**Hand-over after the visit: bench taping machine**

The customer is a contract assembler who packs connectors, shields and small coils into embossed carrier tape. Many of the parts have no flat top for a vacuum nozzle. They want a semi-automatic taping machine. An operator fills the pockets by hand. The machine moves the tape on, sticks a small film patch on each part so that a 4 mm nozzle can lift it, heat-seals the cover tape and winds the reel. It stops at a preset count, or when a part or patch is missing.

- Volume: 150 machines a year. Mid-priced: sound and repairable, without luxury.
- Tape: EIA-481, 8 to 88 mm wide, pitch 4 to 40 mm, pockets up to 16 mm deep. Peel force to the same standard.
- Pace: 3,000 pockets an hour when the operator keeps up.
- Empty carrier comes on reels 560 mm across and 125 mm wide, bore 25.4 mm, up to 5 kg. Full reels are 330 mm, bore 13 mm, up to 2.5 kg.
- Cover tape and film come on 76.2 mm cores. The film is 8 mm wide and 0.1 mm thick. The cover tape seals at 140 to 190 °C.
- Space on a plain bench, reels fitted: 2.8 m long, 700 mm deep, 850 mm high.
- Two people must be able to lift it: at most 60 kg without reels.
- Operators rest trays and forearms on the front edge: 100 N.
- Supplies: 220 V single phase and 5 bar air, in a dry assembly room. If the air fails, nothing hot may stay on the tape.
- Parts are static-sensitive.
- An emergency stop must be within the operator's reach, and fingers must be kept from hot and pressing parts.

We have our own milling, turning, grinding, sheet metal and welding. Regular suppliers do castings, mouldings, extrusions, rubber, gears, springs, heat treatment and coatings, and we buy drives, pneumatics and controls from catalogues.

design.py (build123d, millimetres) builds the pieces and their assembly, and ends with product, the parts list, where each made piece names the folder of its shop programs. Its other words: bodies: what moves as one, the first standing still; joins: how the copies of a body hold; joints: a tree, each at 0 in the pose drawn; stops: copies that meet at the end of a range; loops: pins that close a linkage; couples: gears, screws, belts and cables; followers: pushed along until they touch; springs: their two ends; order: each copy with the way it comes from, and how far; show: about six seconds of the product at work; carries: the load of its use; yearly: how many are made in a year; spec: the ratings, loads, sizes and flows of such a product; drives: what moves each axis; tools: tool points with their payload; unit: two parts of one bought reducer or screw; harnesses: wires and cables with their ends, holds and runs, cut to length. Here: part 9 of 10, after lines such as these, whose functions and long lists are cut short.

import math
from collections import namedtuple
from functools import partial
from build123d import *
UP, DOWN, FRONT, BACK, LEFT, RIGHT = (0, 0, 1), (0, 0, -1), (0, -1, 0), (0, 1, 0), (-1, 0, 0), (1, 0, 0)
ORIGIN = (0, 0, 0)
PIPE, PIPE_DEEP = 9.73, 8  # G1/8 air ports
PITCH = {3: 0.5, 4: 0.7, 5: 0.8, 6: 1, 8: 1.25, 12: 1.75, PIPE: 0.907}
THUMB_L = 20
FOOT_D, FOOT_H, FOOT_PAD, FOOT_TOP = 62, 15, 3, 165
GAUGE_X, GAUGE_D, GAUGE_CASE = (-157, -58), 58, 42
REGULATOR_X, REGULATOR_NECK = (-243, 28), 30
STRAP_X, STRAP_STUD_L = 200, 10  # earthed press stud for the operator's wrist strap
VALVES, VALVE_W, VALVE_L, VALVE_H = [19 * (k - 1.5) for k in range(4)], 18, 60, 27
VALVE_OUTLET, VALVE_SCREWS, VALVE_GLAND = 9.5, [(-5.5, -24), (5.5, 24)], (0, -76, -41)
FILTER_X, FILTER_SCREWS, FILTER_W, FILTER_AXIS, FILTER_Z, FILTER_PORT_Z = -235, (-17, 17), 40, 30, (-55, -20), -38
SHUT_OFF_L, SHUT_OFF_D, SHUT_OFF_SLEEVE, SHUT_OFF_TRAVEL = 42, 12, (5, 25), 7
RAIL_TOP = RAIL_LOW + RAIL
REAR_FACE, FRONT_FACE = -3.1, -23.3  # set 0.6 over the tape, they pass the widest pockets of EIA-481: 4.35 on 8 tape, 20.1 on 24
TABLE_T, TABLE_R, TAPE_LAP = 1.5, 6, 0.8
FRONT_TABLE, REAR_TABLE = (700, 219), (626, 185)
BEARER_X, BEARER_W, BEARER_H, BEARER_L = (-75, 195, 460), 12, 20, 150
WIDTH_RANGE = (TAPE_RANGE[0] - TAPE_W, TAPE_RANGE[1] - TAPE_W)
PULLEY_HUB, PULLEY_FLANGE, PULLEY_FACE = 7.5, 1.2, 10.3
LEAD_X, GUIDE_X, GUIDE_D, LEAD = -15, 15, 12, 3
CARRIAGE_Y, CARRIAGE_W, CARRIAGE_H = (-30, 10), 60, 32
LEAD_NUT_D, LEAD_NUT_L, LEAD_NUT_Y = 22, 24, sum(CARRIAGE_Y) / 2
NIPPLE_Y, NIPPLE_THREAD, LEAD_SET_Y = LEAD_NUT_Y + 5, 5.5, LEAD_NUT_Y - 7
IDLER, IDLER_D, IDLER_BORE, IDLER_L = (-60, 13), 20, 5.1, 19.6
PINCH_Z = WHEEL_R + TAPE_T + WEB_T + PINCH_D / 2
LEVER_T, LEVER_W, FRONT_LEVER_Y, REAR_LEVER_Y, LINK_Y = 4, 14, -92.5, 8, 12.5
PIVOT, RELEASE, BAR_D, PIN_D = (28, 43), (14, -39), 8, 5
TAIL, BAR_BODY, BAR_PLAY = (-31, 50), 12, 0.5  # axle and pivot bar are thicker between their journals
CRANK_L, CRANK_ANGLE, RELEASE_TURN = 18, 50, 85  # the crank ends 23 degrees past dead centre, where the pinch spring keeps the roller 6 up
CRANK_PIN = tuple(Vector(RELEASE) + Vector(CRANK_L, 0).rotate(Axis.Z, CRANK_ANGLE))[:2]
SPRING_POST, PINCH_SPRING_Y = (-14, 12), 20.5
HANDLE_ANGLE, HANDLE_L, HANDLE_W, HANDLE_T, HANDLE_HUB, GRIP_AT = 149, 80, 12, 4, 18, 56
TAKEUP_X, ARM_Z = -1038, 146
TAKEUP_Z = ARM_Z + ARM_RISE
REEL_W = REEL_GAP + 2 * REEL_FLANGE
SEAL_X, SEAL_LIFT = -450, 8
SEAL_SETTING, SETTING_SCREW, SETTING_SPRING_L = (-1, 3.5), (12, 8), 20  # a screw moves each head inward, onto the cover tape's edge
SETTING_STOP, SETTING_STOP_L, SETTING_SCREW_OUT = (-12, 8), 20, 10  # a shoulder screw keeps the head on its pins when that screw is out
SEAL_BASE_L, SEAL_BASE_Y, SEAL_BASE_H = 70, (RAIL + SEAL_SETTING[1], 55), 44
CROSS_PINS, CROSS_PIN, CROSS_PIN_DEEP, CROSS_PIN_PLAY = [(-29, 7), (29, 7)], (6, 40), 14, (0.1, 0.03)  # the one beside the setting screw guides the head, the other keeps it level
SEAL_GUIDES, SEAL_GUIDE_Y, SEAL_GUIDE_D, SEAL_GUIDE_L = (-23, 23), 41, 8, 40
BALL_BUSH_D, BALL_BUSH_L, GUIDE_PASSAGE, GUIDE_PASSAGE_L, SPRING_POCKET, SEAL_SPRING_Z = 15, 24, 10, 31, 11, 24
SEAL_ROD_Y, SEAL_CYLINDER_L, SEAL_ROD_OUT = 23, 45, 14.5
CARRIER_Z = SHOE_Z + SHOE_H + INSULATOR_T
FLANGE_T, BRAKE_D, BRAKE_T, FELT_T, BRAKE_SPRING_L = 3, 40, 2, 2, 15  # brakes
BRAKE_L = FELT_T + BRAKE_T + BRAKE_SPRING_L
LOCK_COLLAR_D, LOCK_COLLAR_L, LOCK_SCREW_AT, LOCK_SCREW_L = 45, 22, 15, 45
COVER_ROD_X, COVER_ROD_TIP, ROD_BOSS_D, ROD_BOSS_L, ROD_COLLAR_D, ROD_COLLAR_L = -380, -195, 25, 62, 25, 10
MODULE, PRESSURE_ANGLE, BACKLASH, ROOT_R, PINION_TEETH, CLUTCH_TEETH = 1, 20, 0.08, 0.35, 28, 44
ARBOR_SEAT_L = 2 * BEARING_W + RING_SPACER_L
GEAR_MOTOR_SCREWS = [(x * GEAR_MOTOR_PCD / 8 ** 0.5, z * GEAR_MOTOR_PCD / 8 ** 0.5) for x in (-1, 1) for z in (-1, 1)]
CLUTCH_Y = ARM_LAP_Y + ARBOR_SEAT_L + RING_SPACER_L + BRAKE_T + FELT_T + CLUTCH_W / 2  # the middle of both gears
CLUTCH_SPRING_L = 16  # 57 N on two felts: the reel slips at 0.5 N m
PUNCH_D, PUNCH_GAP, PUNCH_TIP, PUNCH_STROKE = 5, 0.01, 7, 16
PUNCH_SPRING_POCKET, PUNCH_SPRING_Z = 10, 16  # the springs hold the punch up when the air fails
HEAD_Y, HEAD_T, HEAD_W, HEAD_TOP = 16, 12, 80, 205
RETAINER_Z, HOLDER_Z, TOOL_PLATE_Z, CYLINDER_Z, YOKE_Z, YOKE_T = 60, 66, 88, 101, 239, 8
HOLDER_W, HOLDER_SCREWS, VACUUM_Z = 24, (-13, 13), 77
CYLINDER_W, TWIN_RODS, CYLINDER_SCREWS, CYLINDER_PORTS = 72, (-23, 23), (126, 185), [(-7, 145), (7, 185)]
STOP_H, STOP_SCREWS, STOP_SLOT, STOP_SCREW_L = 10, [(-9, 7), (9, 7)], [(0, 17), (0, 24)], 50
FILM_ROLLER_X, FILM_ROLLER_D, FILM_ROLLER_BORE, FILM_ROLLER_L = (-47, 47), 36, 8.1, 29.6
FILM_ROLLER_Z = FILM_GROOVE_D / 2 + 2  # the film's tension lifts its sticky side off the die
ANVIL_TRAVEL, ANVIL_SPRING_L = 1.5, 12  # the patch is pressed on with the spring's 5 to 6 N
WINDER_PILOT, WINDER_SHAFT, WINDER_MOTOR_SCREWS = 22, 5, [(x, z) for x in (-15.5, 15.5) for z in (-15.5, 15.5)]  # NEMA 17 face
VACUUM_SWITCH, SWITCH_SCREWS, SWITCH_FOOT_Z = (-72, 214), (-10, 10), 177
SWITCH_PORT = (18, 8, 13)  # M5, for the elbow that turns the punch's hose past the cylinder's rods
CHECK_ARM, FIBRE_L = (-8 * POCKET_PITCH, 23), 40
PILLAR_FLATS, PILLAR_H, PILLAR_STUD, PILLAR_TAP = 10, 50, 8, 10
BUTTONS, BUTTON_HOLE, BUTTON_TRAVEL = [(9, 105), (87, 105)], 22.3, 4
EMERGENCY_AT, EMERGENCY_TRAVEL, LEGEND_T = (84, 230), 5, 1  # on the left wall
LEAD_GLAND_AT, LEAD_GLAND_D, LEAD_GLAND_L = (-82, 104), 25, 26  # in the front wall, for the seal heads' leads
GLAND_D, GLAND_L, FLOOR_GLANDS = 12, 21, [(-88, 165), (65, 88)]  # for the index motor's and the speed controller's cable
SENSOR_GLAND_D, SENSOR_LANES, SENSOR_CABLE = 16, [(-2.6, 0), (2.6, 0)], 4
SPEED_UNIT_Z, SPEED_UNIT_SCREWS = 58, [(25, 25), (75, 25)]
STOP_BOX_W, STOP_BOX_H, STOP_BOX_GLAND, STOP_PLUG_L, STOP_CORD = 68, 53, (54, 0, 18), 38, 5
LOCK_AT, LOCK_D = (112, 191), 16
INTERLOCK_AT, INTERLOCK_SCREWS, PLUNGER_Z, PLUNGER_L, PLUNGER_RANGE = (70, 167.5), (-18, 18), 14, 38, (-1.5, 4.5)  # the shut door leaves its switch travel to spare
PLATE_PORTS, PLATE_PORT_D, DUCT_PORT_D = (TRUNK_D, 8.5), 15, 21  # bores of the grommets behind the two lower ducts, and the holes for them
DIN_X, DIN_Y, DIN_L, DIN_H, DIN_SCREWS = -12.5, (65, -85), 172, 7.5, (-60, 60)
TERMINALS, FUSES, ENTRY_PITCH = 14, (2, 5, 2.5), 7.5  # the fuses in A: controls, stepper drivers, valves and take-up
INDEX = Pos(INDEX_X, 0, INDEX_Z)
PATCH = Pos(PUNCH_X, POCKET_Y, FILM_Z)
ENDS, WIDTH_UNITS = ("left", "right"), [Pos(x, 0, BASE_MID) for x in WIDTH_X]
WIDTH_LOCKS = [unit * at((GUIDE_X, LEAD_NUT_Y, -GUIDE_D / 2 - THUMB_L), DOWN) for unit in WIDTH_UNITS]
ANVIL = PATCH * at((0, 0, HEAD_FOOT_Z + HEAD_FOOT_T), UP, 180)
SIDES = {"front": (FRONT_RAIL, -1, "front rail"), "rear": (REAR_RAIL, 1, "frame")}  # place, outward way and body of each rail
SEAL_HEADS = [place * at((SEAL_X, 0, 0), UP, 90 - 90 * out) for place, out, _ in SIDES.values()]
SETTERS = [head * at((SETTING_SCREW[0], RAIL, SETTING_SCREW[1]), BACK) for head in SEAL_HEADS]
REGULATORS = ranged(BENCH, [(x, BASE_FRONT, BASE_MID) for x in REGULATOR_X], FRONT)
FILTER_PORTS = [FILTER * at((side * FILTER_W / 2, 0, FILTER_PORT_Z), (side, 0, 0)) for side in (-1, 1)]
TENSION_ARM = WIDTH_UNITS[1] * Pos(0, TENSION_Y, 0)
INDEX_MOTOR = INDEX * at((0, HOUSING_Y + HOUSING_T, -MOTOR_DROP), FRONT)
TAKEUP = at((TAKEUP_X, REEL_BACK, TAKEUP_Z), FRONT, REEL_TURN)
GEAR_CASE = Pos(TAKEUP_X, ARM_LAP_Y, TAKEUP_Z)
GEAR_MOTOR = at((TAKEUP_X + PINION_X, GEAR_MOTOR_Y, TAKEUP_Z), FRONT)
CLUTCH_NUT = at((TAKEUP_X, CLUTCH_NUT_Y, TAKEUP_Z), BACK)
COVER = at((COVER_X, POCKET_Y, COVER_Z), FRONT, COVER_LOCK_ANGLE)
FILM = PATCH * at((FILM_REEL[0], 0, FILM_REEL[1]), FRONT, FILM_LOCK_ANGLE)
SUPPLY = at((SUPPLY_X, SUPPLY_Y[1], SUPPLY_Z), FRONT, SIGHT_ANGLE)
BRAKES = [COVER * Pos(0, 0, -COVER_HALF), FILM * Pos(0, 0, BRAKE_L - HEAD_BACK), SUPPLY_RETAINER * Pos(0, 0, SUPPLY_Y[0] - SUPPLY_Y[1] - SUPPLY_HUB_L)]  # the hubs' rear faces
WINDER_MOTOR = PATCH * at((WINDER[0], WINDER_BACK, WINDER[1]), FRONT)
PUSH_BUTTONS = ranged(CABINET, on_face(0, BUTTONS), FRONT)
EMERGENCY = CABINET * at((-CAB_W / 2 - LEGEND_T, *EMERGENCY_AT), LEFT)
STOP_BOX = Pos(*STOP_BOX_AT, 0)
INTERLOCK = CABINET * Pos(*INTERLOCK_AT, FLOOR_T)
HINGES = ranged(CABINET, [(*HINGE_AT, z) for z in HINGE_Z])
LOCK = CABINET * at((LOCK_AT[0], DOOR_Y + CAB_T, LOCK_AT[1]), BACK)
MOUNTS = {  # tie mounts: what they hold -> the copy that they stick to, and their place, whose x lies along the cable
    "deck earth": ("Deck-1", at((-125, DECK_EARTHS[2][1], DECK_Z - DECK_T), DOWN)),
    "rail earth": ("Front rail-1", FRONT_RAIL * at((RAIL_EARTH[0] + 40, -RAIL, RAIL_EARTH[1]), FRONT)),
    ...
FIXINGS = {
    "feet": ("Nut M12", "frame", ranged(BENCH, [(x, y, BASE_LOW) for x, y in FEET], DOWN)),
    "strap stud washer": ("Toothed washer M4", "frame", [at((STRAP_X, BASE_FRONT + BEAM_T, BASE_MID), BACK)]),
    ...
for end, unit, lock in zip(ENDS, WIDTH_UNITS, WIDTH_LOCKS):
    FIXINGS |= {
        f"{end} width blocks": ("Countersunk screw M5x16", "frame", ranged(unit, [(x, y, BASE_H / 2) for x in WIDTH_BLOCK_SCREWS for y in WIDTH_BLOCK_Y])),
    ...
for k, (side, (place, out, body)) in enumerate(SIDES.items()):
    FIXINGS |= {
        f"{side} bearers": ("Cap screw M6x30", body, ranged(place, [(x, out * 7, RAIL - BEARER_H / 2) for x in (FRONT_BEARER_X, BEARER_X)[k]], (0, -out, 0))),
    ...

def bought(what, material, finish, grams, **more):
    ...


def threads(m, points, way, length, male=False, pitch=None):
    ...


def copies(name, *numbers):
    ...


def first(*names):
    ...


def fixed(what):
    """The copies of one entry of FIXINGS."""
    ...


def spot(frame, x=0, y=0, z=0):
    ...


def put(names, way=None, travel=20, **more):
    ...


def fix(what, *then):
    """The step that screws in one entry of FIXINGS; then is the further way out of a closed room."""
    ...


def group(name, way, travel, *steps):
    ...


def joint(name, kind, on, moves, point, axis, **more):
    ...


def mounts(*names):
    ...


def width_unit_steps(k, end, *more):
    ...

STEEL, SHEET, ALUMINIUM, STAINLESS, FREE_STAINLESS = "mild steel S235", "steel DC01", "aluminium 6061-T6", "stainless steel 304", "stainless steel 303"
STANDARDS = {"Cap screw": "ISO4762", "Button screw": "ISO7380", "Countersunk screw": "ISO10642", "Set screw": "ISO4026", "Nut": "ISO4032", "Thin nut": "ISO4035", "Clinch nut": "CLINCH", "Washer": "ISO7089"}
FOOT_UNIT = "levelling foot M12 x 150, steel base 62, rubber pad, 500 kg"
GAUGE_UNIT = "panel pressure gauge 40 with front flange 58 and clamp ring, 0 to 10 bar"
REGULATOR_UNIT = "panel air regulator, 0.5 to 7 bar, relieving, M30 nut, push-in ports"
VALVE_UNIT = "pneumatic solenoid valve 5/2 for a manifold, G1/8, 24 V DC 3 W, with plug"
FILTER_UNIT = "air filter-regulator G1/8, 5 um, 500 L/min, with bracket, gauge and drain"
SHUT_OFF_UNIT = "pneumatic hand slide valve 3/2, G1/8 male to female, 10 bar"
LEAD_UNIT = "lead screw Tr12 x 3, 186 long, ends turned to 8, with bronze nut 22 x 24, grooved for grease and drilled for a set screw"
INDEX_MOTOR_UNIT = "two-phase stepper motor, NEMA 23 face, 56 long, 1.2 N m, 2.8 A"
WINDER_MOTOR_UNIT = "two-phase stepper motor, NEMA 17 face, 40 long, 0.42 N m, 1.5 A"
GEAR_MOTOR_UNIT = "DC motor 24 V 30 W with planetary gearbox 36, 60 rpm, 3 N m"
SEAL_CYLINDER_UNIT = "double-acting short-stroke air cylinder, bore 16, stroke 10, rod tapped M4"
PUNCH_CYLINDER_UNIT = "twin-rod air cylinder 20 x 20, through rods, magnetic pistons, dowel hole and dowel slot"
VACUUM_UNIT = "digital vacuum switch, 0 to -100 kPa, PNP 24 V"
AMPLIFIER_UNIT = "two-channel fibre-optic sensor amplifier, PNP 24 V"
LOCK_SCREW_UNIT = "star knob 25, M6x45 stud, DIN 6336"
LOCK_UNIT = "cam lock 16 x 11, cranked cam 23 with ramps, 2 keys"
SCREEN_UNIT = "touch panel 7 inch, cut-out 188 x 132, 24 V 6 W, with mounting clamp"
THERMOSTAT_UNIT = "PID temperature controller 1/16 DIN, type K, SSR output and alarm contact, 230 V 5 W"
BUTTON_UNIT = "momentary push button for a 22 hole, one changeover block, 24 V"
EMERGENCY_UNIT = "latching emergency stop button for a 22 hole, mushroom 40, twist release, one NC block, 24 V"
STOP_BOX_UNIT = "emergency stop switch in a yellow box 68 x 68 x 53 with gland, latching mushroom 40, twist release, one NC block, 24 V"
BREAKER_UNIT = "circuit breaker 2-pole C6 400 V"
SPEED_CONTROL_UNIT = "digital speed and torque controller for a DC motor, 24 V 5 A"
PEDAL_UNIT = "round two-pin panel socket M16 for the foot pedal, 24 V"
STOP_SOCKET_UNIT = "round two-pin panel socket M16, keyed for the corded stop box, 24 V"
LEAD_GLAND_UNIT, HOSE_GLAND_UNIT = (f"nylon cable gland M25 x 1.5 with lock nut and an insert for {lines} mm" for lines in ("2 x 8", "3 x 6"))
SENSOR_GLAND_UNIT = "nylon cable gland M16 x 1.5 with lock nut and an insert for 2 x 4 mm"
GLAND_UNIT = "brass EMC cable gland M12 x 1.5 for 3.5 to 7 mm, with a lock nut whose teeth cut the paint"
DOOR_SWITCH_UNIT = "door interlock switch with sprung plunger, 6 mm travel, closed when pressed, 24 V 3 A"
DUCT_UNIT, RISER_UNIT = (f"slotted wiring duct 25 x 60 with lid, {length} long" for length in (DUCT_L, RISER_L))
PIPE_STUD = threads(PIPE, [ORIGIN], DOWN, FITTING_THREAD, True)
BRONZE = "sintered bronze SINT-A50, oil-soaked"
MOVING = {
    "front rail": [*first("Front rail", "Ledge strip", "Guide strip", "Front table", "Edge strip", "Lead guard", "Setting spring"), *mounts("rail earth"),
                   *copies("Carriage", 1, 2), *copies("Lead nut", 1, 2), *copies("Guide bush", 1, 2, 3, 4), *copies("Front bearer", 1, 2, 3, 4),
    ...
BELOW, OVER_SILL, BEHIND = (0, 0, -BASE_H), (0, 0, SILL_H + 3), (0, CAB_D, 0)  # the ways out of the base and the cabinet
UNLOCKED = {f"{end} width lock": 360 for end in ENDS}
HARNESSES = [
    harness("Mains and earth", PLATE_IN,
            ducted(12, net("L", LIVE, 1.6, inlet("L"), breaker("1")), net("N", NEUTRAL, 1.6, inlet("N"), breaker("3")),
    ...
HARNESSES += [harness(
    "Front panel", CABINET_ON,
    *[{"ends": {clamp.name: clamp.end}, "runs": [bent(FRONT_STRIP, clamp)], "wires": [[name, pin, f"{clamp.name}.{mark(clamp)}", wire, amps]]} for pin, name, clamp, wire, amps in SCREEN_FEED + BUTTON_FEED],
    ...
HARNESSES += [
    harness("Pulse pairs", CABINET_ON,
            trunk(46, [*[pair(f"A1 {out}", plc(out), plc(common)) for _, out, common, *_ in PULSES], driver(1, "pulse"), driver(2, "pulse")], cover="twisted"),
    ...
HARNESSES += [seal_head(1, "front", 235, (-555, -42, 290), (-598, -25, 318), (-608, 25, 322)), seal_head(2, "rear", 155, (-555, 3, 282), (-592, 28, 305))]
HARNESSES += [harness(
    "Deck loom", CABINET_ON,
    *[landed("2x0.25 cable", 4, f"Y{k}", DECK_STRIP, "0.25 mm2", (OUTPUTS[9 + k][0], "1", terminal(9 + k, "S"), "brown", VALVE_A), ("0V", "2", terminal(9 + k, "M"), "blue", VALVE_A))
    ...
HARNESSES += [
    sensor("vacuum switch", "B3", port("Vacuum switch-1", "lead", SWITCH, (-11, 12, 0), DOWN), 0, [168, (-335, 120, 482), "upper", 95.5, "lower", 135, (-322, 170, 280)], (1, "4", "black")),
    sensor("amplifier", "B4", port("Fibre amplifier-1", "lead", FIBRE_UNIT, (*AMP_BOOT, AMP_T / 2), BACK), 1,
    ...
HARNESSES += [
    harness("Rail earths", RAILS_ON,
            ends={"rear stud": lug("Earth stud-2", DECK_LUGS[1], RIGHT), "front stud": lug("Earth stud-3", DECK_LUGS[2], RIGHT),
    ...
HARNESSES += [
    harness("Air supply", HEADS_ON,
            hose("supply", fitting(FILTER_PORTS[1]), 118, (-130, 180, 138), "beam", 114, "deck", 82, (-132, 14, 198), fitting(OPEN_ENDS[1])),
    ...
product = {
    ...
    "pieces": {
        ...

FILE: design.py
        "Levelling foot": bought(FOOT_UNIT, "steel", "nickel", 403, threads=threads(12, [(0, 0, FOOT_TOP)], DOWN, FOOT_TOP - FOOT_H - 5, True)),
        "Foot pad": bought(FOOT_UNIT, "rubber", "black rubber", 11),
        "Strap stud": bought("earthing press stud 10 for a wrist strap, on an M4 x 10 thread", "brass", "nickel", 6, threads=threads(4, [ORIGIN], DOWN, STRAP_STUD_L, True)),
        "Gauge case": bought(GAUGE_UNIT, "steel", "chrome", 85, threads=threads(GAUGE_CASE, [ORIGIN], DOWN, 26, True, 1.5)),
        "Gauge dial": bought(GAUGE_UNIT, "aluminium", "white paint", 3),
        "Gauge pointer": bought(GAUGE_UNIT, "aluminium", "black paint", 0.2),
        "Gauge window": bought(GAUGE_UNIT, "acrylic", "clear", 2.5),
        "Gauge clamp": bought(GAUGE_UNIT, "steel", "zinc steel", 30, threads=threads(GAUGE_CASE, [ORIGIN], UP, 8, pitch=1.5)),
        "Regulator body": bought(REGULATOR_UNIT, "aluminium", "aluminium", 170, threads=threads(REGULATOR_NECK, [(0, 0, 8)], DOWN, 10, True, 1.5)),
        "Regulator nut": bought(REGULATOR_UNIT, "acetal (POM)", "black plastic", 4, threads=threads(REGULATOR_NECK, [ORIGIN], UP, 6, pitch=1.5)),
        "Regulator knob": bought(REGULATOR_UNIT, "acetal (POM)", "black plastic", 12),
        "Valve body": bought(VALVE_UNIT, "aluminium", "aluminium", 60, threads=threads(PIPE, [(0, y, -VALVE_H) for y in (-VALVE_OUTLET, VALVE_OUTLET)], UP, PIPE_DEEP)),
        "Valve coil": bought(VALVE_UNIT, "PA6 over copper", "black plastic", 61),
        "Port ring": {"bought": "ORING 10x1.5"},
        "Air fitting": bought("push-in pneumatic fitting G1/8, 6 mm tube, straight, 10 bar", "brass", "nickel", 14, threads=PIPE_STUD),
        "Silencer": bought("sintered bronze exhaust silencer G1/8", "sintered bronze", "bronze", 9, threads=PIPE_STUD),
        "Port plug": bought("blanking plug G1/8 with coated thread, hexagon socket 5", "steel", "zinc steel", 3.8, threads=PIPE_STUD),
        "Filter regulator": bought(FILTER_UNIT, "aluminium", "grey paint", 160,
                                   threads=[thread for side in (-1, 1) for thread in threads(PIPE, [(side * FILTER_W / 2, 0, FILTER_PORT_Z)], (-side, 0, 0), PIPE_DEEP)]),
        "Filter bracket": bought(FILTER_UNIT, "steel", "zinc steel", 50),
        "Filter knob": bought(FILTER_UNIT, "acetal (POM)", "black plastic", 14),
        "Filter bowl": bought(FILTER_UNIT, "PC", "clear", 15),
        "Filter element": bought(FILTER_UNIT, "sintered bronze", "bronze", 16),
        "Filter gauge": bought(FILTER_UNIT, "steel and brass", "white paint", 25),
        "Shut-off valve body": bought(SHUT_OFF_UNIT, "brass", "nickel", 39, threads=PIPE_STUD + threads(PIPE, [(0, 0, SHUT_OFF_L)], DOWN, PIPE_DEEP)),
        "Shut-off valve sleeve": bought(SHUT_OFF_UNIT, "aluminium", "blue paint", 12),
        "Restrictor": bought("in-line one-way flow control valve, 6 mm tube", "aluminium", "nickel", 28),
        "Throttle elbow": bought("meter-out one-way flow control elbow with needle and lock nut, M5 for 6 mm tube", "brass and pbt", "black plastic", 8, threads=threads(5, [ORIGIN], DOWN, 4, True)),
        "Air elbow": bought("compact swivelling push-in elbow, M5 for 6 mm tube", "brass and pbt", "black plastic", 5.2, threads=threads(5, [ORIGIN], DOWN, 4, True)),
        "Ejector": bought("vacuum ejector, nozzle 0.7, -85 kPa, 6 mm tube", "pbt", "#1f3d48 plastic", 20),
        "Vacuum switch": bought(VACUUM_UNIT, "pbt", "white plastic", 42, threads=threads(3, [(x, 0, 0) for x in SWITCH_SCREWS], UP, 6) + threads(5, [SWITCH_PORT], LEFT, 6)),
        "Vacuum display": bought(VACUUM_UNIT, "acrylic", "black plastic", 1),
        "Punch seal": {"bought": "ORING 4x1"},
        "Core ring": {"bought": "ORING 73x2"},

        "Flanged bush": bought("flanged sintered bush 8 x 12 x 8, flange 16 x 2", BRONZE, "bronze", 4.5),
        "Guide bush": bought("sintered bronze bush 12 x 16 x 12", BRONZE, "bronze", 7),
        "Wiper": bought("shaft wiper 12 x 16 x 3, nitrile lip in a steel case", "steel", "black paint", 0.9),
        "Grease nipple": bought("straight grease nipple M6, 16 long", "steel", "zinc steel", 3.1, threads=threads(6, [ORIGIN], DOWN, NIPPLE_THREAD, True)),
        "Roller bush": bought("sintered bronze bush 8 x 12 x 12", BRONZE, "bronze", 5),
        "Punch bush": bought("hardened punch guide bush 5 H6 x 10 h5 x 16 with lead-in, for bonding, after ISO 8978", "bearing steel", "ground steel", 7.4),
        "Ball bush": bought("linear ball bush 8 x 15 x 24, standard, 274 N", "bearing steel", "ground steel", 16),
        "Bearing outer ring": {"bought": "BEARING 6000"},  # all four bearings are shielded and have C3 clearance
        "Bearing inner ring": {"bought": "BEARING 6000"},
        "Arbor bearing outer ring": {"bought": "BEARING 6001"},
        "Arbor bearing inner ring": {"bought": "BEARING 6001"},
        "Guide shaft": bought("hardened linear shaft 12 h6 x 150", "hardened shaft steel", "ground steel", 133),
        "Lead screw": bought(LEAD_UNIT, "steel C45", "steel", 115),
        "Lead nut": bought(LEAD_UNIT, "bronze CuSn12", "bronze", 58),
        "Small pulley": bought("timing pulley HTD 3M, 24 teeth, 9 mm belt, bore 8", "aluminium 6061", "aluminium", 15, threads=threads(4, [(0, 4, PULLEY_HUB / 2)], BACK, 4)),
        "Large pulley": bought("timing pulley HTD 3M, 40 teeth, 9 mm belt, bore 10", "aluminium 6061", "aluminium", 46, threads=threads(5, [(0, 5, PULLEY_HUB / 2)], BACK, 9)),
        "Width belt": bought("timing belt round-tooth 3 mm, 9 wide, endless, 1500 long, 500 teeth", "rubber", "black rubber", 30, flexible=True),
        "Index belt": bought("timing belt round-tooth 3 mm, 9 wide, endless, 234 long, 78 teeth", "rubber", "black rubber", 4.4, flexible=True),
        "Width knob": bought("fluted hand knob 50, steel bush, bore 8", "bakelite", "black plastic", 55, threads=threads(4, [(0, 4, 8)], BACK, 6)),
        "Shaft collar": bought("shaft collar 12 x 25 x 10, tapped M4", "aluminium", "aluminium", 10, threads=threads(4, [(6, 0, ROD_COLLAR_L / 2)], RIGHT, 6.5)),
        "Lock screw": bought(LOCK_SCREW_UNIT, "steel", "zinc steel", 12, threads=threads(6, [ORIGIN], UP, LOCK_SCREW_L, True)),
        "Lock knob": bought(LOCK_SCREW_UNIT, "PA6", "black plastic", 6),
        "Handle tip": bought("push-on grip cap for flat bar 12 x 4", "rubber", "black rubber", 1),
        "Handle grip": bought("mushroom knob 14 x 30, M4 stud", "PA6", "black plastic", 4, threads=threads(4, [ORIGIN], DOWN, HANDLE_T, True)),
        "Crank stop": bought("hardened dowel pin 6 m6 x 30, steel, ISO 8734", "bearing steel", "ground steel", 6.6),
        "Handle pin": bought("hardened dowel pin 3 m6 x 16, steel, ISO 8734", "bearing steel", "ground steel", 0.9),
        "Drive pin": bought("hardened stepped locating pin, shank 2 m6 x 8, tip 1.4 x 4", "bearing steel", "ground steel", 0.24),
        "Die dowel": {"bought": "ISO2338 3x12"},
        "Track dowel": {"bought": "ISO2338 3x12"},
        "Head dowel": {"bought": "ISO2338 4x16"},
        "Rail dowel": bought("hardened dowel pin 6 m6 x 28, tapped M4 for a puller, ISO 8735", "bearing steel", "ground steel", 5.5),
        "Nut circlip": bought("circlip for a bore 22 x 1, DIN 472", "spring steel", "blackened steel", 1.1, flexible=True),
        "Clutch bush": bought("dry-running plain bush 16 x 18 x 8, steel-backed, PTFE-lined", "steel", "steel", 3),
        "Case dowel": {"bought": "ISO2338 4x12"},
        "Cross pin": {"bought": "ISO2338 6x40"},
        "Seal guide pin": bought("hardened linear shaft 8 h6 x 40", "hardened shaft steel", "ground steel", 15.6),
        "Pinch spring": bought("tension spring, wire 1, 7 outside, 42 free inside the hooks, 1.8 N/mm", "spring steel", "steel", 3.2),
        "Lift spring": bought("compression spring, wire 1, 10 outside, 40 free, 1.1 N/mm", "spring steel", "steel", 2.1),
        "Punch spring": bought("compression spring, wire 0.8, 9.5 outside, 60 free, 0.55 N/mm", "spring steel", "blackened steel", 1.4),
        "Anvil spring": bought("compression spring, wire 0.6, 7.6 outside, 17 free, 0.95 N/mm", "spring steel", "steel", 0.3),
        "Brake spring": bought("compression spring, wire 1.2, 15 outside, 22 free, 1.6 N/mm", "spring steel", "steel", 2),
        "Clutch spring": bought("compression spring, wire 1.8, 16 outside, 22 free, 9.5 N/mm", "spring steel", "steel", 4.9),
        "Setting spring": bought("compression spring, wire 1.2, 9 outside, 26 free, 5.4 N/mm", "spring steel", "steel", 2.1),

        "Index motor": bought(INDEX_MOTOR_UNIT, "laminated steel", "black paint", 690),
        "Index motor shaft": bought(INDEX_MOTOR_UNIT, FREE_STAINLESS, "ground steel", 13),
        "Winder motor": bought(WINDER_MOTOR_UNIT, "laminated steel", "black paint", 276, threads=threads(3, [(x, y, 0) for x, y in WINDER_MOTOR_SCREWS], DOWN, 4.5)),
        "Winder motor shaft": bought(WINDER_MOTOR_UNIT, FREE_STAINLESS, "ground steel", 5),
        "Take-up motor": bought(GEAR_MOTOR_UNIT, "steel and zinc", "steel", 397, threads=threads(3, [(x, y, 0) for x, y in GEAR_MOTOR_SCREWS], DOWN, 7)),
        "Take-up motor shaft": bought(GEAR_MOTOR_UNIT, "steel C45", "steel", 12),
        "Seal cylinder": bought(SEAL_CYLINDER_UNIT, "aluminium", "aluminium", 81, threads=threads(5, [(-14.5, 0, z) for z in (-6, 6 - SEAL_CYLINDER_L)], RIGHT, 4.5)),
        "Seal cylinder rod": bought(SEAL_CYLINDER_UNIT, "stainless steel", "stainless steel", 14, threads=threads(4, [(0, 0, SEAL_ROD_OUT)], DOWN, 10)),
        "Punch cylinder": bought(PUNCH_CYLINDER_UNIT, "aluminium", "aluminium", 470,
                                 threads=threads(5, [(CYLINDER_W / 2, y, z) for y, z in CYLINDER_PORTS], LEFT, 5) + threads(3, [(x, y, HEAD_TOP) for x, y in STOP_SCREWS], DOWN, 8)),
        "Punch cylinder rods": bought(PUNCH_CYLINDER_UNIT, "steel", "chrome", 290,
                                      threads=threads(5, [(x, 0, YOKE_Z) for x in TWIN_RODS], DOWN, 12) + threads(4, [(x, 0, TOOL_PLATE_Z) for x in HOLDER_SCREWS], UP, 11)),
        "Reed switch": bought("reed switch for a cylinder's groove, 24 V, with clamp screw", "PA6", "black plastic", 3),
        "Heater": bought("cartridge heater 230 V 100 W, 6.5 x 40, three-core lead, sheath earthed, with a built-in type K sensor", STAINLESS, "stainless steel", 7.3),
        "Thermocouple": bought("screw-in thermocouple type K, M4, 400 C", STAINLESS, "stainless steel", 1.7, threads=threads(4, [ORIGIN], DOWN, 6, True)),
        "Fibre head": bought("reflective fibre-optic sensor head M6 with lens and lock nut, spot 1 mm", "brass", "nickel", 8, threads=threads(6, [ORIGIN], DOWN, FIBRE_L / 2, True)),
        "Sensor pillar": bought("hexagon spacer M4 x 50, male to female, 10 across flats", "brass", "brass", 36, threads=threads(4, [ORIGIN], DOWN, PILLAR_STUD, True) + threads(4, [(0, 0, PILLAR_H)], DOWN, PILLAR_TAP)),
        "Fibre amplifier": bought(AMPLIFIER_UNIT, "PC", "black plastic", 36),
        "Amplifier cover": bought(AMPLIFIER_UNIT, "PC", "clear", 1.6),
        "Amplifier display": bought(AMPLIFIER_UNIT, "acrylic", "#3a1820 plastic", 0.1),
        "Amplifier key": bought(AMPLIFIER_UNIT, "PC", "light grey plastic", 0.07),
        "Amplifier lever": bought(AMPLIFIER_UNIT, "PC", "grey plastic", 0.2),

        "Hinge frame leaf": bought("weld-on lift-off hinge 10 x 60 with lug, pin half", "steel", "white paint", 24),
        "Hinge door leaf": bought("weld-on lift-off hinge 10 x 60 with lug, socket half", "steel", "white paint", 17),
        "Door lock barrel": bought(LOCK_UNIT, "zinc", "chrome", 14, threads=threads(LOCK_D, [ORIGIN], DOWN, 11, True, 1)),
        "Door lock nut": bought(LOCK_UNIT, "steel", "zinc steel", 3, threads=threads(LOCK_D, [ORIGIN], UP, 3, pitch=1)),
        "Door lock cam": bought(LOCK_UNIT, "steel", "chrome", 16),
        **dict.fromkeys(("Earth stud", "Door earth stud"), bought("welded earth stud M4 x 10 with contact flange 9", STEEL, "copper", 1.4, threads=threads(4, [(0, 0, 10)], DOWN, 9, True))),
        "Door switch": bought(DOOR_SWITCH_UNIT, "PA6 V0", "black plastic", 24),
        "Door switch plunger": bought(DOOR_SWITCH_UNIT, "acetal (POM)", "white plastic", 1.4),
        "Cable gland": bought(GLAND_UNIT, "brass and PA6", "nickel", 14, threads=threads(GLAND_D, [ORIGIN], DOWN, 9, True, 1.5)),
        "Cable gland nut": bought(GLAND_UNIT, "brass", "nickel", 5.5, threads=threads(GLAND_D, [ORIGIN], UP, 5, pitch=1.5)),
        "Lead gland": bought(LEAD_GLAND_UNIT, "PA6", "light grey plastic", 20, threads=threads(LEAD_GLAND_D, [ORIGIN], DOWN, 10, True, 1.5)),
        "Lead gland nut": bought(LEAD_GLAND_UNIT, "PA6", "light grey plastic", 2.3, threads=threads(LEAD_GLAND_D, [ORIGIN], UP, 5, pitch=1.5)),
        "Hose gland": bought(HOSE_GLAND_UNIT, "PA6", "light grey plastic", 20, threads=threads(LEAD_GLAND_D, [ORIGIN], DOWN, 10, True, 1.5)),
        "Hose gland nut": bought(HOSE_GLAND_UNIT, "PA6", "light grey plastic", 1.7, threads=threads(LEAD_GLAND_D, [ORIGIN], UP, 5, pitch=1.5)),
        "Deck grommet": bought("rubber grommet for a 30 mm hole, 30 x 24, 5 mm panel", "rubber", "black rubber", 3.8, flexible=True),
        "Cable clip": bought("nylon P-clip, cable clamp for 5 mm, M3", "PA6", "black plastic", 0.6),
        "Loom clip": bought("nylon P-clip, cable clamp for 9.5 mm, M3", "PA6", "black plastic", 0.8),
        "Lead clip": bought("silicone-lined steel P-clip, cable clamp for 7.5 mm, M3, 200 C", STAINLESS, "stainless steel", 3),
        "Trunk clip": bought("nylon P-clip, cable clamp for 11 mm, M3", "PA6", "black plastic", 0.9),
        "Tie mount": bought("self-adhesive nylon cable tie mount 19 x 19, acrylic foam pad", "PA6", "white plastic", 0.8),
        "Sensor gland": bought(SENSOR_GLAND_UNIT, "PA6", "light grey plastic", 8, threads=threads(SENSOR_GLAND_D, [ORIGIN], DOWN, 10, True, 1.5)),
        "Sensor gland nut": bought(SENSOR_GLAND_UNIT, "PA6", "light grey plastic", 1.2, threads=threads(SENSOR_GLAND_D, [ORIGIN], UP, 5, pitch=1.5)),
        **{name: bought(f"rubber grommet for a 15 mm hole, 15 x {bore}, 2 mm panel", "rubber", "black rubber", 1, flexible=True) for name, bore in zip(("Trunk grommet", "Plate grommet"), PLATE_PORTS)},
        "Floor grommet": bought("rubber grommet for a 20 mm hole, 20 x 11, 3 mm panel", "rubber", "black rubber", 2.2, flexible=True),
        "Touch panel": bought(SCREEN_UNIT, "PC-ABS V0", "#222b3a plastic", 620),
        "Touch screen": bought(SCREEN_UNIT, "glass", "#4a6078 plastic", 53),
        "Touch panel clamp": bought(SCREEN_UNIT, "PC-ABS V0", "black plastic", 30),
        "Temperature controller": bought(THERMOSTAT_UNIT, "ABS V0", "black plastic", 116),
        "Temperature display": bought(THERMOSTAT_UNIT, "acrylic", "#56666e plastic", 0.7),
        "Temperature keys": bought(THERMOSTAT_UNIT, "PC", "light grey plastic", 0.2),
        "Temperature clamp": bought(THERMOSTAT_UNIT, "ABS V0", "grey plastic", 6),
        "Button body": bought(BUTTON_UNIT, "PA6", "aluminium", 38, threads=threads(22, [ORIGIN], DOWN, 22, True, 1)),
        "Button nut": bought(BUTTON_UNIT, "PA6", "grey plastic", 3, threads=threads(22, [ORIGIN], UP, 6, pitch=1)),
        "Start button": bought(BUTTON_UNIT, "PC", "#0f9a4c plastic", 2.5),
        "Stop button": bought(BUTTON_UNIT, "PC", "#8a1626 plastic", 2.5),
        "Emergency stop plate": bought("yellow backing plate 60 for a 22 hole", "PVC", "yellow plastic", 3.4),
        "Emergency stop body": bought(EMERGENCY_UNIT, "PA6", "black plastic", 14, threads=threads(22, [ORIGIN], DOWN, 13, True, 1.5)),
        "Emergency stop head": bought(EMERGENCY_UNIT, "PA6", "red plastic", 14),
        "Emergency stop nut": bought(EMERGENCY_UNIT, "PA6", "grey plastic", 3, threads=threads(22, [ORIGIN], UP, 6, pitch=1.5)),
        "Emergency stop contacts": bought(EMERGENCY_UNIT, "PA6", "grey plastic", 17),
        "Speed controller": bought(SPEED_CONTROL_UNIT, "aluminium", "black paint", 480, threads=threads(4, [(0, z, -y) for y, z in SPEED_UNIT_SCREWS], LEFT, 8)),
        "Speed display": bought(SPEED_CONTROL_UNIT, "acrylic", "#6e3f55 plastic", 1),
        "Speed key": bought(SPEED_CONTROL_UNIT, "PC", "light grey plastic", 0.1),
        "Speed lamp": bought(SPEED_CONTROL_UNIT, "PC", "grey plastic", 0.03),
        "Speed controller screw": bought(SPEED_CONTROL_UNIT, "steel", "nickel", 0.4),
        "Speed knob": bought(SPEED_CONTROL_UNIT, "aluminium", "aluminium", 7),
        "Mains inlet": bought("IEC appliance inlet with switch and fuse T4A, C14, 10 A, 4.8 tabs, screwed", "PA6 V0", "black plastic", 30),
        "Pedal socket": bought(PEDAL_UNIT, "zinc", "nickel", 11.7, threads=threads(16, [ORIGIN], DOWN, 10, True, 1)),
        "Pedal socket nut": bought(PEDAL_UNIT, "brass", "nickel", 2, threads=threads(16, [ORIGIN], UP, 3, pitch=1)),
        "Stop socket": bought(STOP_SOCKET_UNIT, "zinc", "nickel", 11.7, threads=threads(16, [ORIGIN], DOWN, 10, True, 1) + threads(16, [(0, 0, 10)], DOWN, 7.5, True, 1)),
        "Stop socket nut": bought(STOP_SOCKET_UNIT, "brass", "nickel", 2, threads=threads(16, [ORIGIN], UP, 3, pitch=1)),
        "Stop plug": bought("round two-pin cable plug M16 with ring nut and cord grip, 24 V", "zinc and PA6", "nickel", 17, threads=threads(16, [(0, 0, 3)], UP, 7, pitch=1)),
        "Emergency stop box": bought(STOP_BOX_UNIT, "PC", "yellow plastic", 140),
        "Emergency stop box head": bought(STOP_BOX_UNIT, "PA6", "red plastic", 14),
        "Solid state relay": bought("panel-mount solid state relay 230 V 10 A, DC input", "white plastic, potted", "white plastic", 103),
        "Top-hat rail": bought(f"top-hat rail 35 x 7.5, {DIN_L} long", "steel", "zinc steel", 61),
        "Wiring duct": bought(DUCT_UNIT, "PVC", "grey plastic", 32),
        "Wiring duct lid": bought(DUCT_UNIT, "PVC", "grey plastic", 12),
        "Upright duct": bought(RISER_UNIT, "PVC", "grey plastic", 55),
        "Upright duct lid": bought(RISER_UNIT, "PVC", "grey plastic", 22),
        "Stepper driver": bought("stepper driver 24 V, 4.2 A, 3200 steps a turn, 24 V pulse inputs, pluggable terminals", "aluminium", "black paint", 230),
        "Power supply": bought("power supply 230 V to 24 V 10 A, 240 W, for a top-hat rail", "PA6-GF30 V0", "light grey plastic", 600),
        "PLC": bought("compact PLC 24 V 5 W, 14 inputs, 8 PNP outputs on a common of their own, two of them pulse, and 2 relay outputs", "PC V0", "dark grey plastic", 415),
        "Circuit breaker": bought(BREAKER_UNIT, "PA6-GF30 V0", "light grey plastic", 133),
        "Breaker toggle": bought(BREAKER_UNIT, "PA6-GF30 V0", "blue plastic", 3),
        "Contactor": bought("modular contactor 2-pole 20 A, coil 24 V DC with protective separation", "PA6-GF30 V0", "light grey plastic", 120),
        "Temperature limiter": bought("two-channel safety temperature limiter, type K, thermal cut-out at 300 C with hand reset, 24 V 2 W", "PA6-GF30 V0", "light grey plastic", 160),
        "Terminal": bought("three-level terminal block 1.5 mm2, 250 V 13 A, with plug-in bridges", "PA6-GF30 V0", "grey plastic", 7),
        "Fuse terminal": bought(f"fuse terminal block 250 V with a 5 x 20 fuse; one each of {', '.join(map(str, FUSES))} A", "PA6-GF30 V0", "black plastic", 15),
        "Heater terminal": bought("installation terminal block L, N, PE, 2.5 mm2, 250 V 24 A, with a bridge for N", "PA6-GF30 V0", "grey plastic", 11),
        "Earth terminal": bought("earth terminal block 2.5 mm2, bonded to its rail", "PA6-GF30 V0", "green plastic", 11),
        "End stop": bought("end clamp for a 35 mm top-hat rail", "PA6-GF30 V0", "dark grey plastic", 8),

        "Take-up reel": bought("plastic reel 330 for 24 mm tape, EIA-481", "PS", "#3f6fba plastic", 300, prop=True),
        "Supply reel": bought("card reel 560 x 125 for carrier tape", "card", "#7d6a4f paint", 700, prop=True),
        "Carrier coil": bought("coil of empty carrier tape 24, level wound", "PS", "black plastic", 1500, prop=True),
        "Carrier tape": bought("embossed carrier tape 24, pitch 12, EIA-481", "PS", "black plastic", 22, prop=True, flexible=True),
        "Interleaf": bought("interleaf paper 24", "paper", "white paint", 2.5, prop=True, flexible=True),
        "Cover roll": bought("roll of heat-seal cover tape 21.3, 3 inch core", "PET", "#dfe0bd plastic", 230, prop=True),
        "Cover tape": bought("heat-seal cover tape 21.3", "PET", "clear", 2, prop=True, flexible=True),
        "Film roll": bought("roll of adhesive polyimide film 8, 3 inch core", "polyimide", "#2a2026 plastic", 65, prop=True),
        "Waste roll": bought("punched polyimide film 8, wound up", "polyimide", "#2a2026 plastic", 5, prop=True),
        "Patch film": bought("adhesive polyimide film 8", "polyimide", "#3a2418 plastic", 0.4, prop=True, flexible=True),

        "Thumb screw M4x20": bought("knurled thumb screw M4 x 20, with collar, head 16 x 9.5", FREE_STAINLESS, "stainless steel", 9.5, threads=threads(4, [ORIGIN], DOWN, THUMB_L, True)),
        "Tall thumb screw M4x12": bought("knurled thumb screw M4 x 12, long head 10 x 16", "steel", "blackened steel", 9.7, threads=threads(4, [ORIGIN], DOWN, 12, True)),
        "Tall thumb screw M4x20": bought("knurled thumb screw M4 x 20, long head 10 x 24", FREE_STAINLESS, "stainless steel", 15.4, threads=threads(4, [ORIGIN], DOWN, 20, True)),
        "Toothed washer M4": bought("toothed lock washer 4.3 x 8 x 0.5, DIN 6798 A", "spring steel", "zinc steel", 0.12),
        "Shoulder screw 5x6": bought("shoulder screw 5 x 6, M4, 12.9", "alloy steel 12.9", "blackened steel", 3.4, threads=threads(4, [ORIGIN], DOWN, 8, True)),
        "Shoulder screw 5x10": bought("shoulder screw 5 x 10, M4, 12.9", "alloy steel 12.9", "blackened steel", 4, threads=threads(4, [ORIGIN], DOWN, 8, True)),
        "Shoulder screw 5x20": bought("shoulder screw 5 x 20, M4, 12.9", "alloy steel 12.9", "blackened steel", 5.5, threads=threads(4, [ORIGIN], DOWN, 8, True)),
        "Shoulder screw 8x10": bought("shoulder screw 8 x 10, M6, ISO 7379, 12.9", "alloy steel 12.9", "blackened steel", 11, threads=threads(6, [ORIGIN], DOWN, 11, True)),
        "Shoulder screw 8x30": bought("shoulder screw 8 x 30, M6, ISO 7379, 12.9", "alloy steel 12.9", "nickel", 19, threads=threads(6, [ORIGIN], DOWN, 11, True)),
        **{piece: {"bought": f"{STANDARDS[kind]} {size}", "finish": "blackened steel" if kind == "Cap screw" else "stainless steel"}
           for piece, _, _ in FIXINGS.values() for kind, _, size in [piece.rpartition(" ")] if kind in STANDARDS},
    },
    "bodies": {"frame": [], **{body: names + [copy for what, (_, on, _) in FIXINGS.items() if on == body for copy in fixed(what)] for body, names in MOVING.items()}},
    "joins": [
        # Set screws, shoulder screws and the screws of the punch and the shoes go in with thread locker
        *[[cross, long, "weld"] for cross in first("Left beam", "Right beam", "Deck", "Bridge") for long in first("Front beam", "Rear beam")],
        ["Deck-1", "Left beam-1", "weld"],
        *[[f"Foot block-{k}", "Front beam-1" if k % 2 else "Rear beam-1", "weld"] for k in (1, 2, 3, 4)],
        *[[outrigger, "Rear beam-1", "weld"] for outrigger in copies("Outrigger", 1, 2)],
        *[[*first(f"Supply {a}", f"Supply {b}"), "weld"] for a, b in (("beam", "plate"), ("post", "beam"), ("brace", "beam"), ("brace", "post"), ("boss", "post"))],
        *[[piece, "Cabinet shell-1", "weld"] for piece in first("Cabinet floor", "Cabinet roof") + copies("Panel post", 1, 2, 3, 4)],
        ["Door sill-1", "Cabinet floor-1", "weld"], ["Door sill-2", "Cabinet roof-1", "weld"],
        *[[piece, "Cabinet door-1", "weld"] for piece in copies("Hinge door leaf", 1, 2) + copies("Door stiffener", 1, 2) + first("Door earth stud")],
        *[[leaf, "Cabinet shell-1", "weld"] for leaf in copies("Hinge frame leaf", 1, 2)], ["Door seal-1", "Cabinet door-1", "glue"],
        ["Release crank-1", "Release shaft-1", "weld"], *[["Handle pin-1", piece, "press"] for piece in first("Release shaft", "Release handle")],
        *[[corner, piece, "weld"] for corner in copies("Corner block", 1, 2) for piece in first("Cabinet shell", "Cabinet roof")],
        *[[f"Earth stud-{k}", "Deck-1" if k < 4 else "Cabinet floor-1", "weld"] for k in range(1, 7)],  # masked while the powder goes on
        *[[*mounts(name), host, "glue"] for name, (host, _) in MOUNTS.items()],  # by their own pads, on degreased faces
        *[[nut, plate, "press"] for nuts, plate in (("floor nuts", "Cabinet floor-1"), ("cabinet nuts", "Cabinet floor-1"), ("plate nuts", "Mounting plate-1")) for nut in fixed(nuts)],
        *[[f"Flanged bush-{k}", f"Width block-{k}", "press"] for k in (1, 2, 3, 4)],
        *[[f"{small}-{k}", f"{large}-{(k + 1) // 2}", "press"] for k in (1, 2, 3, 4)
          for small, large in (("Guide bush", "Carriage"), ("Wiper", "Carriage"), ("Ball bush", "Seal base"), ("Seal guide pin", "Shoe carrier"))],
        *[[f"Bearing inner ring-{k}", "Index shaft-1", "press"] for k in (1, 2)],
        ["Bearing outer ring-2", "Rear index plate-1", "press"], ["Rail dowel-1", "Rear index plate-1", "press"], ["Clutch bush-1", "Clutch gear-1", "press"],
        *[[f"Arbor bearing {side} ring-{k}", seat, "press"] for k in (1, 2) for side, seat in (("inner", "Reel arbor-1"), ("outer", "Gear case-1"))],
        *[[dowel, "Gear case-1", "press"] for dowel in copies("Case dowel", 1, 2)],
        *[[dowel, "Front rail-1", "press"] for dowel in copies("Track dowel", 1, 2, 3)], *[[dowel, "Head plate-1", "press"] for dowel in copies("Head dowel", 1, 2, 3, 4)],
        *[[f"Nut circlip-{k}", f"Carriage-{k}", "snap"] for k in (1, 2)],
        ["Reel collar-1", "Reel arbor-1", "press"],  # it grips by its stretch, and comes off by hand at each change of reel

        *[[f"Cross pin-{k}", "Front rail-1" if k < 3 else "Rear rail-1", "press"] for k in (1, 2, 3, 4)],
        *[[bush, "Pinch roller core-1", "press"] for bush in copies("Roller bush", 1, 2)],
        *[[dowel, "Punch guide block-1", "press"] for dowel in copies("Die dowel", 1, 2)], ["Punch bush-1", "Punch guide block-1", "glue"],
        ["Crank stop-1", "Rear index plate-1", "press"], ["Drive pin-1", "Drive flange-1", "press"], ["Handle tip-1", "Release handle-1", "press"],
        ["Pinch tyre-1", "Pinch roller core-1", "glue"],
        *[[f"Brake felt-{k}", f"Brake disc-{k}", "glue"] for k in (1, 2, 3, 4, 5)],
        *[[f"End stop-{k}", f"Top-hat rail-{2 - k % 2}", "clamp"] for k in (1, 2, 3, 4)],
        *[[switch, "Punch cylinder-1", "clamp"] for switch in copies("Reed switch", 1, 2)],
        ["Carrier coil-1", "Supply reel-1", "linked"], ["Waste roll-1", "Waste spool-1", "linked"],
        # These units come joined as their makers build them, and a gauge's pointer turns on its movement
        ["Touch screen-1", "Touch panel-1", "glue"], ["Touch panel clamp-1", "Touch panel-1", "clamp"],
        *[[f"Temperature {name}-{k}", f"Temperature controller-{k}", "glue"] for name in ("display", "keys") for k in (1, 2)],
        *[[f"Gauge {a}-{k}", f"Gauge {b}-{k}", "press"] for a, b in (("pointer", "dial"), ("dial", "case"), ("window", "case")) for k in (1, 2)],
    ],
    "joints": [
        # Also set, and then clamped by their screws: the patch station and both sensors in their slots, both belts' tension, the depth stop, the stop wedges, the feet and all collars
        *[joint(f"{end} width lock", "screw", "front rail", f"{end} width lock", spot(place), DOWN, pitch=PITCH[4], range=[0, 360 * (CARRIAGE_H - GUIDE_D) / 2 / PITCH[4]],
                comes_out=True, holds_by=[*fixed(f"{end} width lock"), f"Carriage-{k}"]) for k, (end, place) in enumerate(zip(ENDS, WIDTH_LOCKS), 1)],
        joint("width knob", "hinge", "frame", "right screw", spot(WIDTH_UNITS[1], LEAD_X), BACK, range=[360 * w / LEAD for w in WIDTH_RANGE], after=UNLOCKED, holds_by=["Lead nut-2", "Lead screw-2"]),
        joint("left screw", "hinge", "frame", "left screw", spot(WIDTH_UNITS[0], LEAD_X), BACK),
        joint("belt idler", "hinge", "frame", "belt idler", spot(TENSION_ARM, IDLER[0], LEVER_T + IDLER_L / 2, IDLER[1]), BACK),
        joint("width", "slide", "frame", "front rail", spot(WIDTH_UNITS[0], GUIDE_X, LEAD_NUT_Y), FRONT, range=WIDTH_RANGE),
        *[joint(f"{side} setting screw", "screw", body, f"{side} setting screw", spot(place), (0, -out, 0), pitch=PITCH[5], range=[360 * y / PITCH[5] for y in (-SETTING_SCREW_OUT, SEAL_SETTING[1])],
                comes_out=True, holds_by=fixed(f"{side} setting screw") + fixed(f"{side} setting washer")) for place, (side, (_, out, body)) in zip(SETTERS, SIDES.items())],
        *[joint(f"{side} seal line", "slide", body, f"{side} seal head", spot(head, 0, SEAL_GUIDE_Y, CROSS_PINS[0][1]), (0, -out, 0), range=SEAL_SETTING)
          for head, (side, (_, out, body)) in zip(SEAL_HEADS, SIDES.items())],
        *[joint(f"{side} shoe", "slide", f"{side} seal head", f"{side} shoe", spot(head, 0, SEAL_GUIDE_Y, SEAL_BASE_H), DOWN, range=[0, SEAL_LIFT]) for head, side in zip(SEAL_HEADS, SIDES)],
        joint("index", "hinge", "frame", "index shaft", spot(INDEX), FRONT),
        joint("index rotor", "hinge", "frame", "index rotor", spot(INDEX_MOTOR), FRONT),
        joint("release", "hinge", "frame", "release", spot(INDEX, RELEASE[0], 0, RELEASE[1]), FRONT, range=[0, RELEASE_TURN]),  # the pinch spring holds it at either end
        joint("release link", "hinge", "release", "release link", spot(INDEX, CRANK_PIN[0], LINK_Y, CRANK_PIN[1]), BACK),
        joint("pinch lift", "hinge", "frame", "pinch yoke", spot(INDEX, PIVOT[0], 0, PIVOT[1]), BACK),
        joint("pinch roller", "hinge", "pinch yoke", "pinch roller", spot(INDEX, 0, 0, PINCH_Z), BACK),
        # The arbor runs in the gear case's two bearings, and the clutch gear rides on the arbor's sleeve between the felts
        joint("take-up", "hinge", "frame", "clutch gear", spot(GEAR_CASE, 0, ARBOR_SEAT_L / 2), FRONT),
        joint("clutch slip", "hinge", "clutch gear", "take-up", (TAKEUP_X, CLUTCH_Y, TAKEUP_Z), FRONT, holds_by=["Brake felt-5", "Clutch gear-1"]),
        joint("take-up rotor", "hinge", "frame", "take-up rotor", spot(GEAR_MOTOR), FRONT),
        joint("punch", "slide", "frame", "punch", spot(PATCH, 0, 0, CYLINDER_Z), DOWN, range=[0, PUNCH_STROKE]),
        joint("anvil", "slide", "frame", "anvil", spot(ANVIL), DOWN, range=[0, ANVIL_TRAVEL]),
        joint("winder", "hinge", "frame", "winder", spot(WINDER_MOTOR), FRONT),
        *[joint(f"{end} film roller", "hinge", "frame", f"{end} film roller", spot(PATCH, x, 0, FILM_ROLLER_Z), BACK) for end, x in zip(ENDS, FILM_ROLLER_X)],
        joint("cover reel", "hinge", "frame", "cover reel", spot(COVER), BACK, holds_by=["Brake felt-1", "Cover hub-1"]),
        joint("film reel", "hinge", "frame", "film reel", spot(FILM), FRONT, holds_by=["Brake felt-2", "Film hub-1"]),
        joint("supply reel", "hinge", "frame", "supply reel", spot(SUPPLY), FRONT, holds_by=["Brake felt-3", "Supply hub-1"]),
        joint("door", "hinge", "frame", "door", spot(HINGES[0]), UP, range=[0, 230], after={"door lock": 90}, lifts_off=True),
        joint("door lock", "hinge", "door", "door cam", spot(LOCK), BACK, range=[0, 90], holds_by=first("Door lock barrel", "Door lock cam")),
        joint("door switch", "slide", "frame", "door plunger", spot(INTERLOCK, 0, 0, PLUNGER_Z), BACK, range=PLUNGER_RANGE),
        *[joint(f"{name} button", "slide", "frame", f"{name} button", spot(place), BACK, range=[0, BUTTON_TRAVEL]) for name, place in zip(("start", "stop"), PUSH_BUTTONS)],
        joint("emergency stop", "slide", "frame", "emergency stop", spot(EMERGENCY), RIGHT, range=[0, EMERGENCY_TRAVEL], holds_by=first("Emergency stop body", "Emergency stop head")),
        joint("emergency stop box", "slide", "frame", "emergency stop box", spot(STOP_BOX, 0, 0, STOP_BOX_H), DOWN, range=[0, EMERGENCY_TRAVEL],
              holds_by=first("Emergency stop box", "Emergency stop box head")),
        joint("air shut-off", "slide", "frame", "shut-off sleeve", spot(FILTER_PORTS[0], 0, 0, sum(SHUT_OFF_SLEEVE) / 2), LEFT, range=[0, SHUT_OFF_TRAVEL],
              holds_by=first("Shut-off valve body", "Shut-off valve sleeve")),
        *[joint(f"{side} pressure", "hinge", "frame", f"{side} pressure knob", spot(REGULATORS[k]), BACK, holds_by=[f"Regulator body-{k + 1}", f"Regulator knob-{k + 1}"]) for k, side in enumerate(SIDES)],
    ],
    "stops": [
        {"joint": "width", "at": WIDTH_RANGE[0], "between": ["Carriage-1", "Width block-2"]},
        {"joint": "width", "at": WIDTH_RANGE[1], "between": ["Carriage-1", "Width block-1"]},
        *[{"joint": f"{side} seal line", "at": y, "between": [f"Seal base-{k}", stop]} for k, side in enumerate(SIDES, 1)
          for y, stop in zip(SEAL_SETTING, [*fixed(f"{side} setting stop"), f"{side.title()} rail-1"])],
        {"joint": "release", "at": RELEASE_TURN, "between": ["Release crank-1", "Crank stop-1"]},
        {"joint": "punch", "at": PUNCH_STROKE, "between": [*fixed("depth stop"), "Stop block-1"]},
        {"joint": "anvil", "at": 0, "between": ["Anvil-1", *fixed("anvil")]},
        {"joint": "anvil", "at": ANVIL_TRAVEL, "between": first("Anvil", "Deck")},
        {"joint": "door", "at": 0, "between": ["Door seal-1", "Cabinet shell-1"]},
    ],
    "loops": [{"between": ["release link", "pinch yoke"], "at": spot(INDEX, TAIL[0], LINK_Y + LEVER_T / 2, TAIL[1]), "axis": BACK}],
    "couples": [
        {"follows": "width", "drive": "width knob", "ratio": LEAD / 360, "between": ["Lead nut-2", "Lead screw-2"], "unit": True},
        {"follows": "left screw", "drive": "width knob", "between": ["Small pulley-1", "Small pulley-2"], "belt": "Width belt-1"},
        {"follows": "index rotor", "drive": "index", "between": ["Small pulley-3", "Large pulley-1"], "belt": "Index belt-1"},
        {"follows": "take-up rotor", "drive": "take-up", "ratio": -CLUTCH_TEETH / PINION_TEETH, "between": first("Pinion", "Clutch gear")},
    ],
    "followers": [
        {"joint": "door switch", "between": first("Door switch plunger", "Cabinet door"), "toward": 1},
        *[{"joint": f"{side} seal line", "between": fixed(f"{side} setting washer") + fixed(f"{side} setting screw"), "toward": -1} for side in SIDES],
    ],
    "springs": [
        {"copy": "Pinch spring-1", "from": ["frame", spot(INDEX, SPRING_POST[0], PINCH_SPRING_Y, SPRING_POST[1])], "to": ["pinch yoke", spot(INDEX, TAIL[0], PINCH_SPRING_Y, TAIL[1])]},
        # The discs of the clutch and of the brakes slide on their shafts' flats as the felt wears, and these springs follow them
        {"copy": "Clutch spring-1", "from": ["take-up", spot(CLUTCH_NUT, 0, 0, -CLUTCH_SPRING_L)], "to": ["take-up", spot(CLUTCH_NUT)]},
        *[{"copy": f"Lift spring-{k + 1}", "from": [f"{side} seal head", spot(SEAL_HEADS[k], 0, SEAL_GUIDE_Y, SEAL_SPRING_Z)], "to": [f"{side} shoe", spot(SEAL_HEADS[k], 0, SEAL_GUIDE_Y, CARRIER_Z)]}
          for k, side in enumerate(SIDES)],
        *[{"copy": f"Setting spring-{k + 1}", "from": [body, spot(SETTERS[k])], "to": [f"{side} seal head", spot(SETTERS[k], 0, 0, SETTING_SPRING_L)]}
          for k, (side, (_, _, body)) in enumerate(SIDES.items())],
        *[{"copy": f"Punch spring-{k}", "from": ["frame", spot(PATCH, x, 0, PUNCH_SPRING_Z)], "to": ["punch", spot(PATCH, x, 0, RETAINER_Z)]} for k, x in enumerate(HOLDER_SCREWS, 1)],
        {"copy": "Anvil spring-1", "from": ["frame", spot(ANVIL)], "to": ["anvil", spot(ANVIL, 0, 0, ANVIL_SPRING_L)]},
        *[{"copy": f"Brake spring-{k}", "from": ["frame", spot(place, 0, 0, -BRAKE_L)], "to": ["frame", spot(place, 0, 0, -FELT_T - BRAKE_T)]} for k, place in enumerate(BRAKES, 1)],
    ],
    "drives": [
        {"joint": "index", "by": first("Index motor", "Index motor shaft"), "rated": 1.0, "peak": 2.0, "speed": 270},  # half the holding torque, through 24:40; 150 mm/s of tape
        {"joint": "take-up", "by": first("Take-up motor", "Take-up motor shaft"), "rated": 0.5, "peak": 0.5, "speed": 225},  # what the clutch passes; 60 rpm through 28:44
        {"joint": "winder", "by": first("Winder motor", "Winder motor shaft"), "rated": 0.2, "peak": 0.42, "speed": 360},  # the PLC counts the turns wound, and shortens the step as the roll grows
        {"joint": "punch", "by": first("Punch cylinder", "Punch cylinder rods"), "rated": 200, "peak": 235, "speed": 200},  # at 0.5 MPa
        *[{"joint": f"{side} shoe", "by": [f"Seal cylinder-{k}", f"Seal cylinder rod-{k}"], "rated": 60, "peak": 75, "speed": 100} for k, side in enumerate(SIDES, 1)],
    ],
    "tools": [
        {"on": "Reel arbor-1", "at": spot(TAKEUP, 0, 0, REEL_W / 2), "payload_kg": 2.5},
        {"on": "Front table-1", "at": (BEARER_X[1], FRONT_FACE - FRONT_TABLE[1] / 2, RAIL_TOP + TABLE_T), "payload_kg": 3},
        {"on": "Punch-1", "at": spot(PATCH, 0, 0, PUNCH_TIP), "payload_kg": 0.001},
    ],
    "harnesses": HARNESSES,
    "order": [
        put("Front beam-1"), put(copies("Foot block", 1, 3), BACK, 35), put(first("Left beam", "Right beam"), BACK, 35),
        *group("rear beam", BACK, 35, put("Rear beam-1"), put(copies("Foot block", 2, 4), FRONT, 35)), put(first("Deck", "Bridge"), UP), put(copies("Outrigger", 1, 2), BACK), put(copies("Earth stud", 1, 2, 3), DOWN, 70),
        fix("feet"), *[put([f"Levelling foot-{k}", f"Foot pad-{k}"], DOWN, 40) for k in (1, 2, 3, 4)],
        *[put([f"Gauge {name}-{k}" for name in ("case", "dial", "pointer", "window")], FRONT, 45) for k in (1, 2)], put(copies("Gauge clamp", 1, 2), BACK, 42),
        *[put([f"Regulator body-{k}", f"Regulator knob-{k}"], BACK, 66) for k in (1, 2)], put(copies("Regulator nut", 1, 2), FRONT, 36),
        put("Strap stud-1", FRONT), fix("strap stud washer", (0, 25, 0), BELOW), fix("strap stud", (0, 25, 0), BELOW),
        *group("valve manifold", DOWN, 70,
               put("Valve manifold-1"), put(copies("Port plug", 1, 2), LEFT, 8), put("Air fitting-8", RIGHT, 8), put(copies("Silencer", 1, 2), RIGHT), put(copies("Air elbow", 3, 4, 5, 6), BACK, 6),
               put(copies("Port ring", *range(1, 13)), DOWN, 5), *[put([f"Valve body-{k}", f"Valve coil-{k}"], DOWN, 60) for k in (1, 2, 3, 4)], fix("valves"),
               put("Port plug-3", DOWN, 8), put(copies("Air fitting", *range(1, 8)), DOWN, 8)),
        fix("manifold"), put([f"Filter {name}-1" for name in ("regulator", "bracket", "knob", "bowl", "element", "gauge")], BACK), fix("filter"), fix("filter nuts", (0, -25, 0), BELOW),
        put(first("Shut-off valve body", "Shut-off valve sleeve"), LEFT, 8), put("Air fitting-9", LEFT, 8), put("Air fitting-10", RIGHT, 8),
        put(copies("Loom clip", 1, 2, 3) + copies("Cable clip", 3, 4) + first("Trunk clip") + mounts("deck earth", "supply hose, beam", "supply hose, deck", "ejector hose"), DOWN, 70), fix("deck clips", BELOW),
        put("Deck grommet-1", UP, 10), put("Hose gland-1", DOWN, 70), put("Hose gland nut-1", UP), fix("deck earth washer", BELOW), fix("deck earth", BELOW),
        *width_unit_steps(1, "left"),
        *width_unit_steps(2, "right", put("Tension arm-1", BACK), fix("tension arm washers"), fix("tension arm"), put("Belt idler-1", BACK), fix("belt idler")),
        put("Width belt-1", in_place="wound"),  # both belts are endless, and are looped over their pulleys while slack
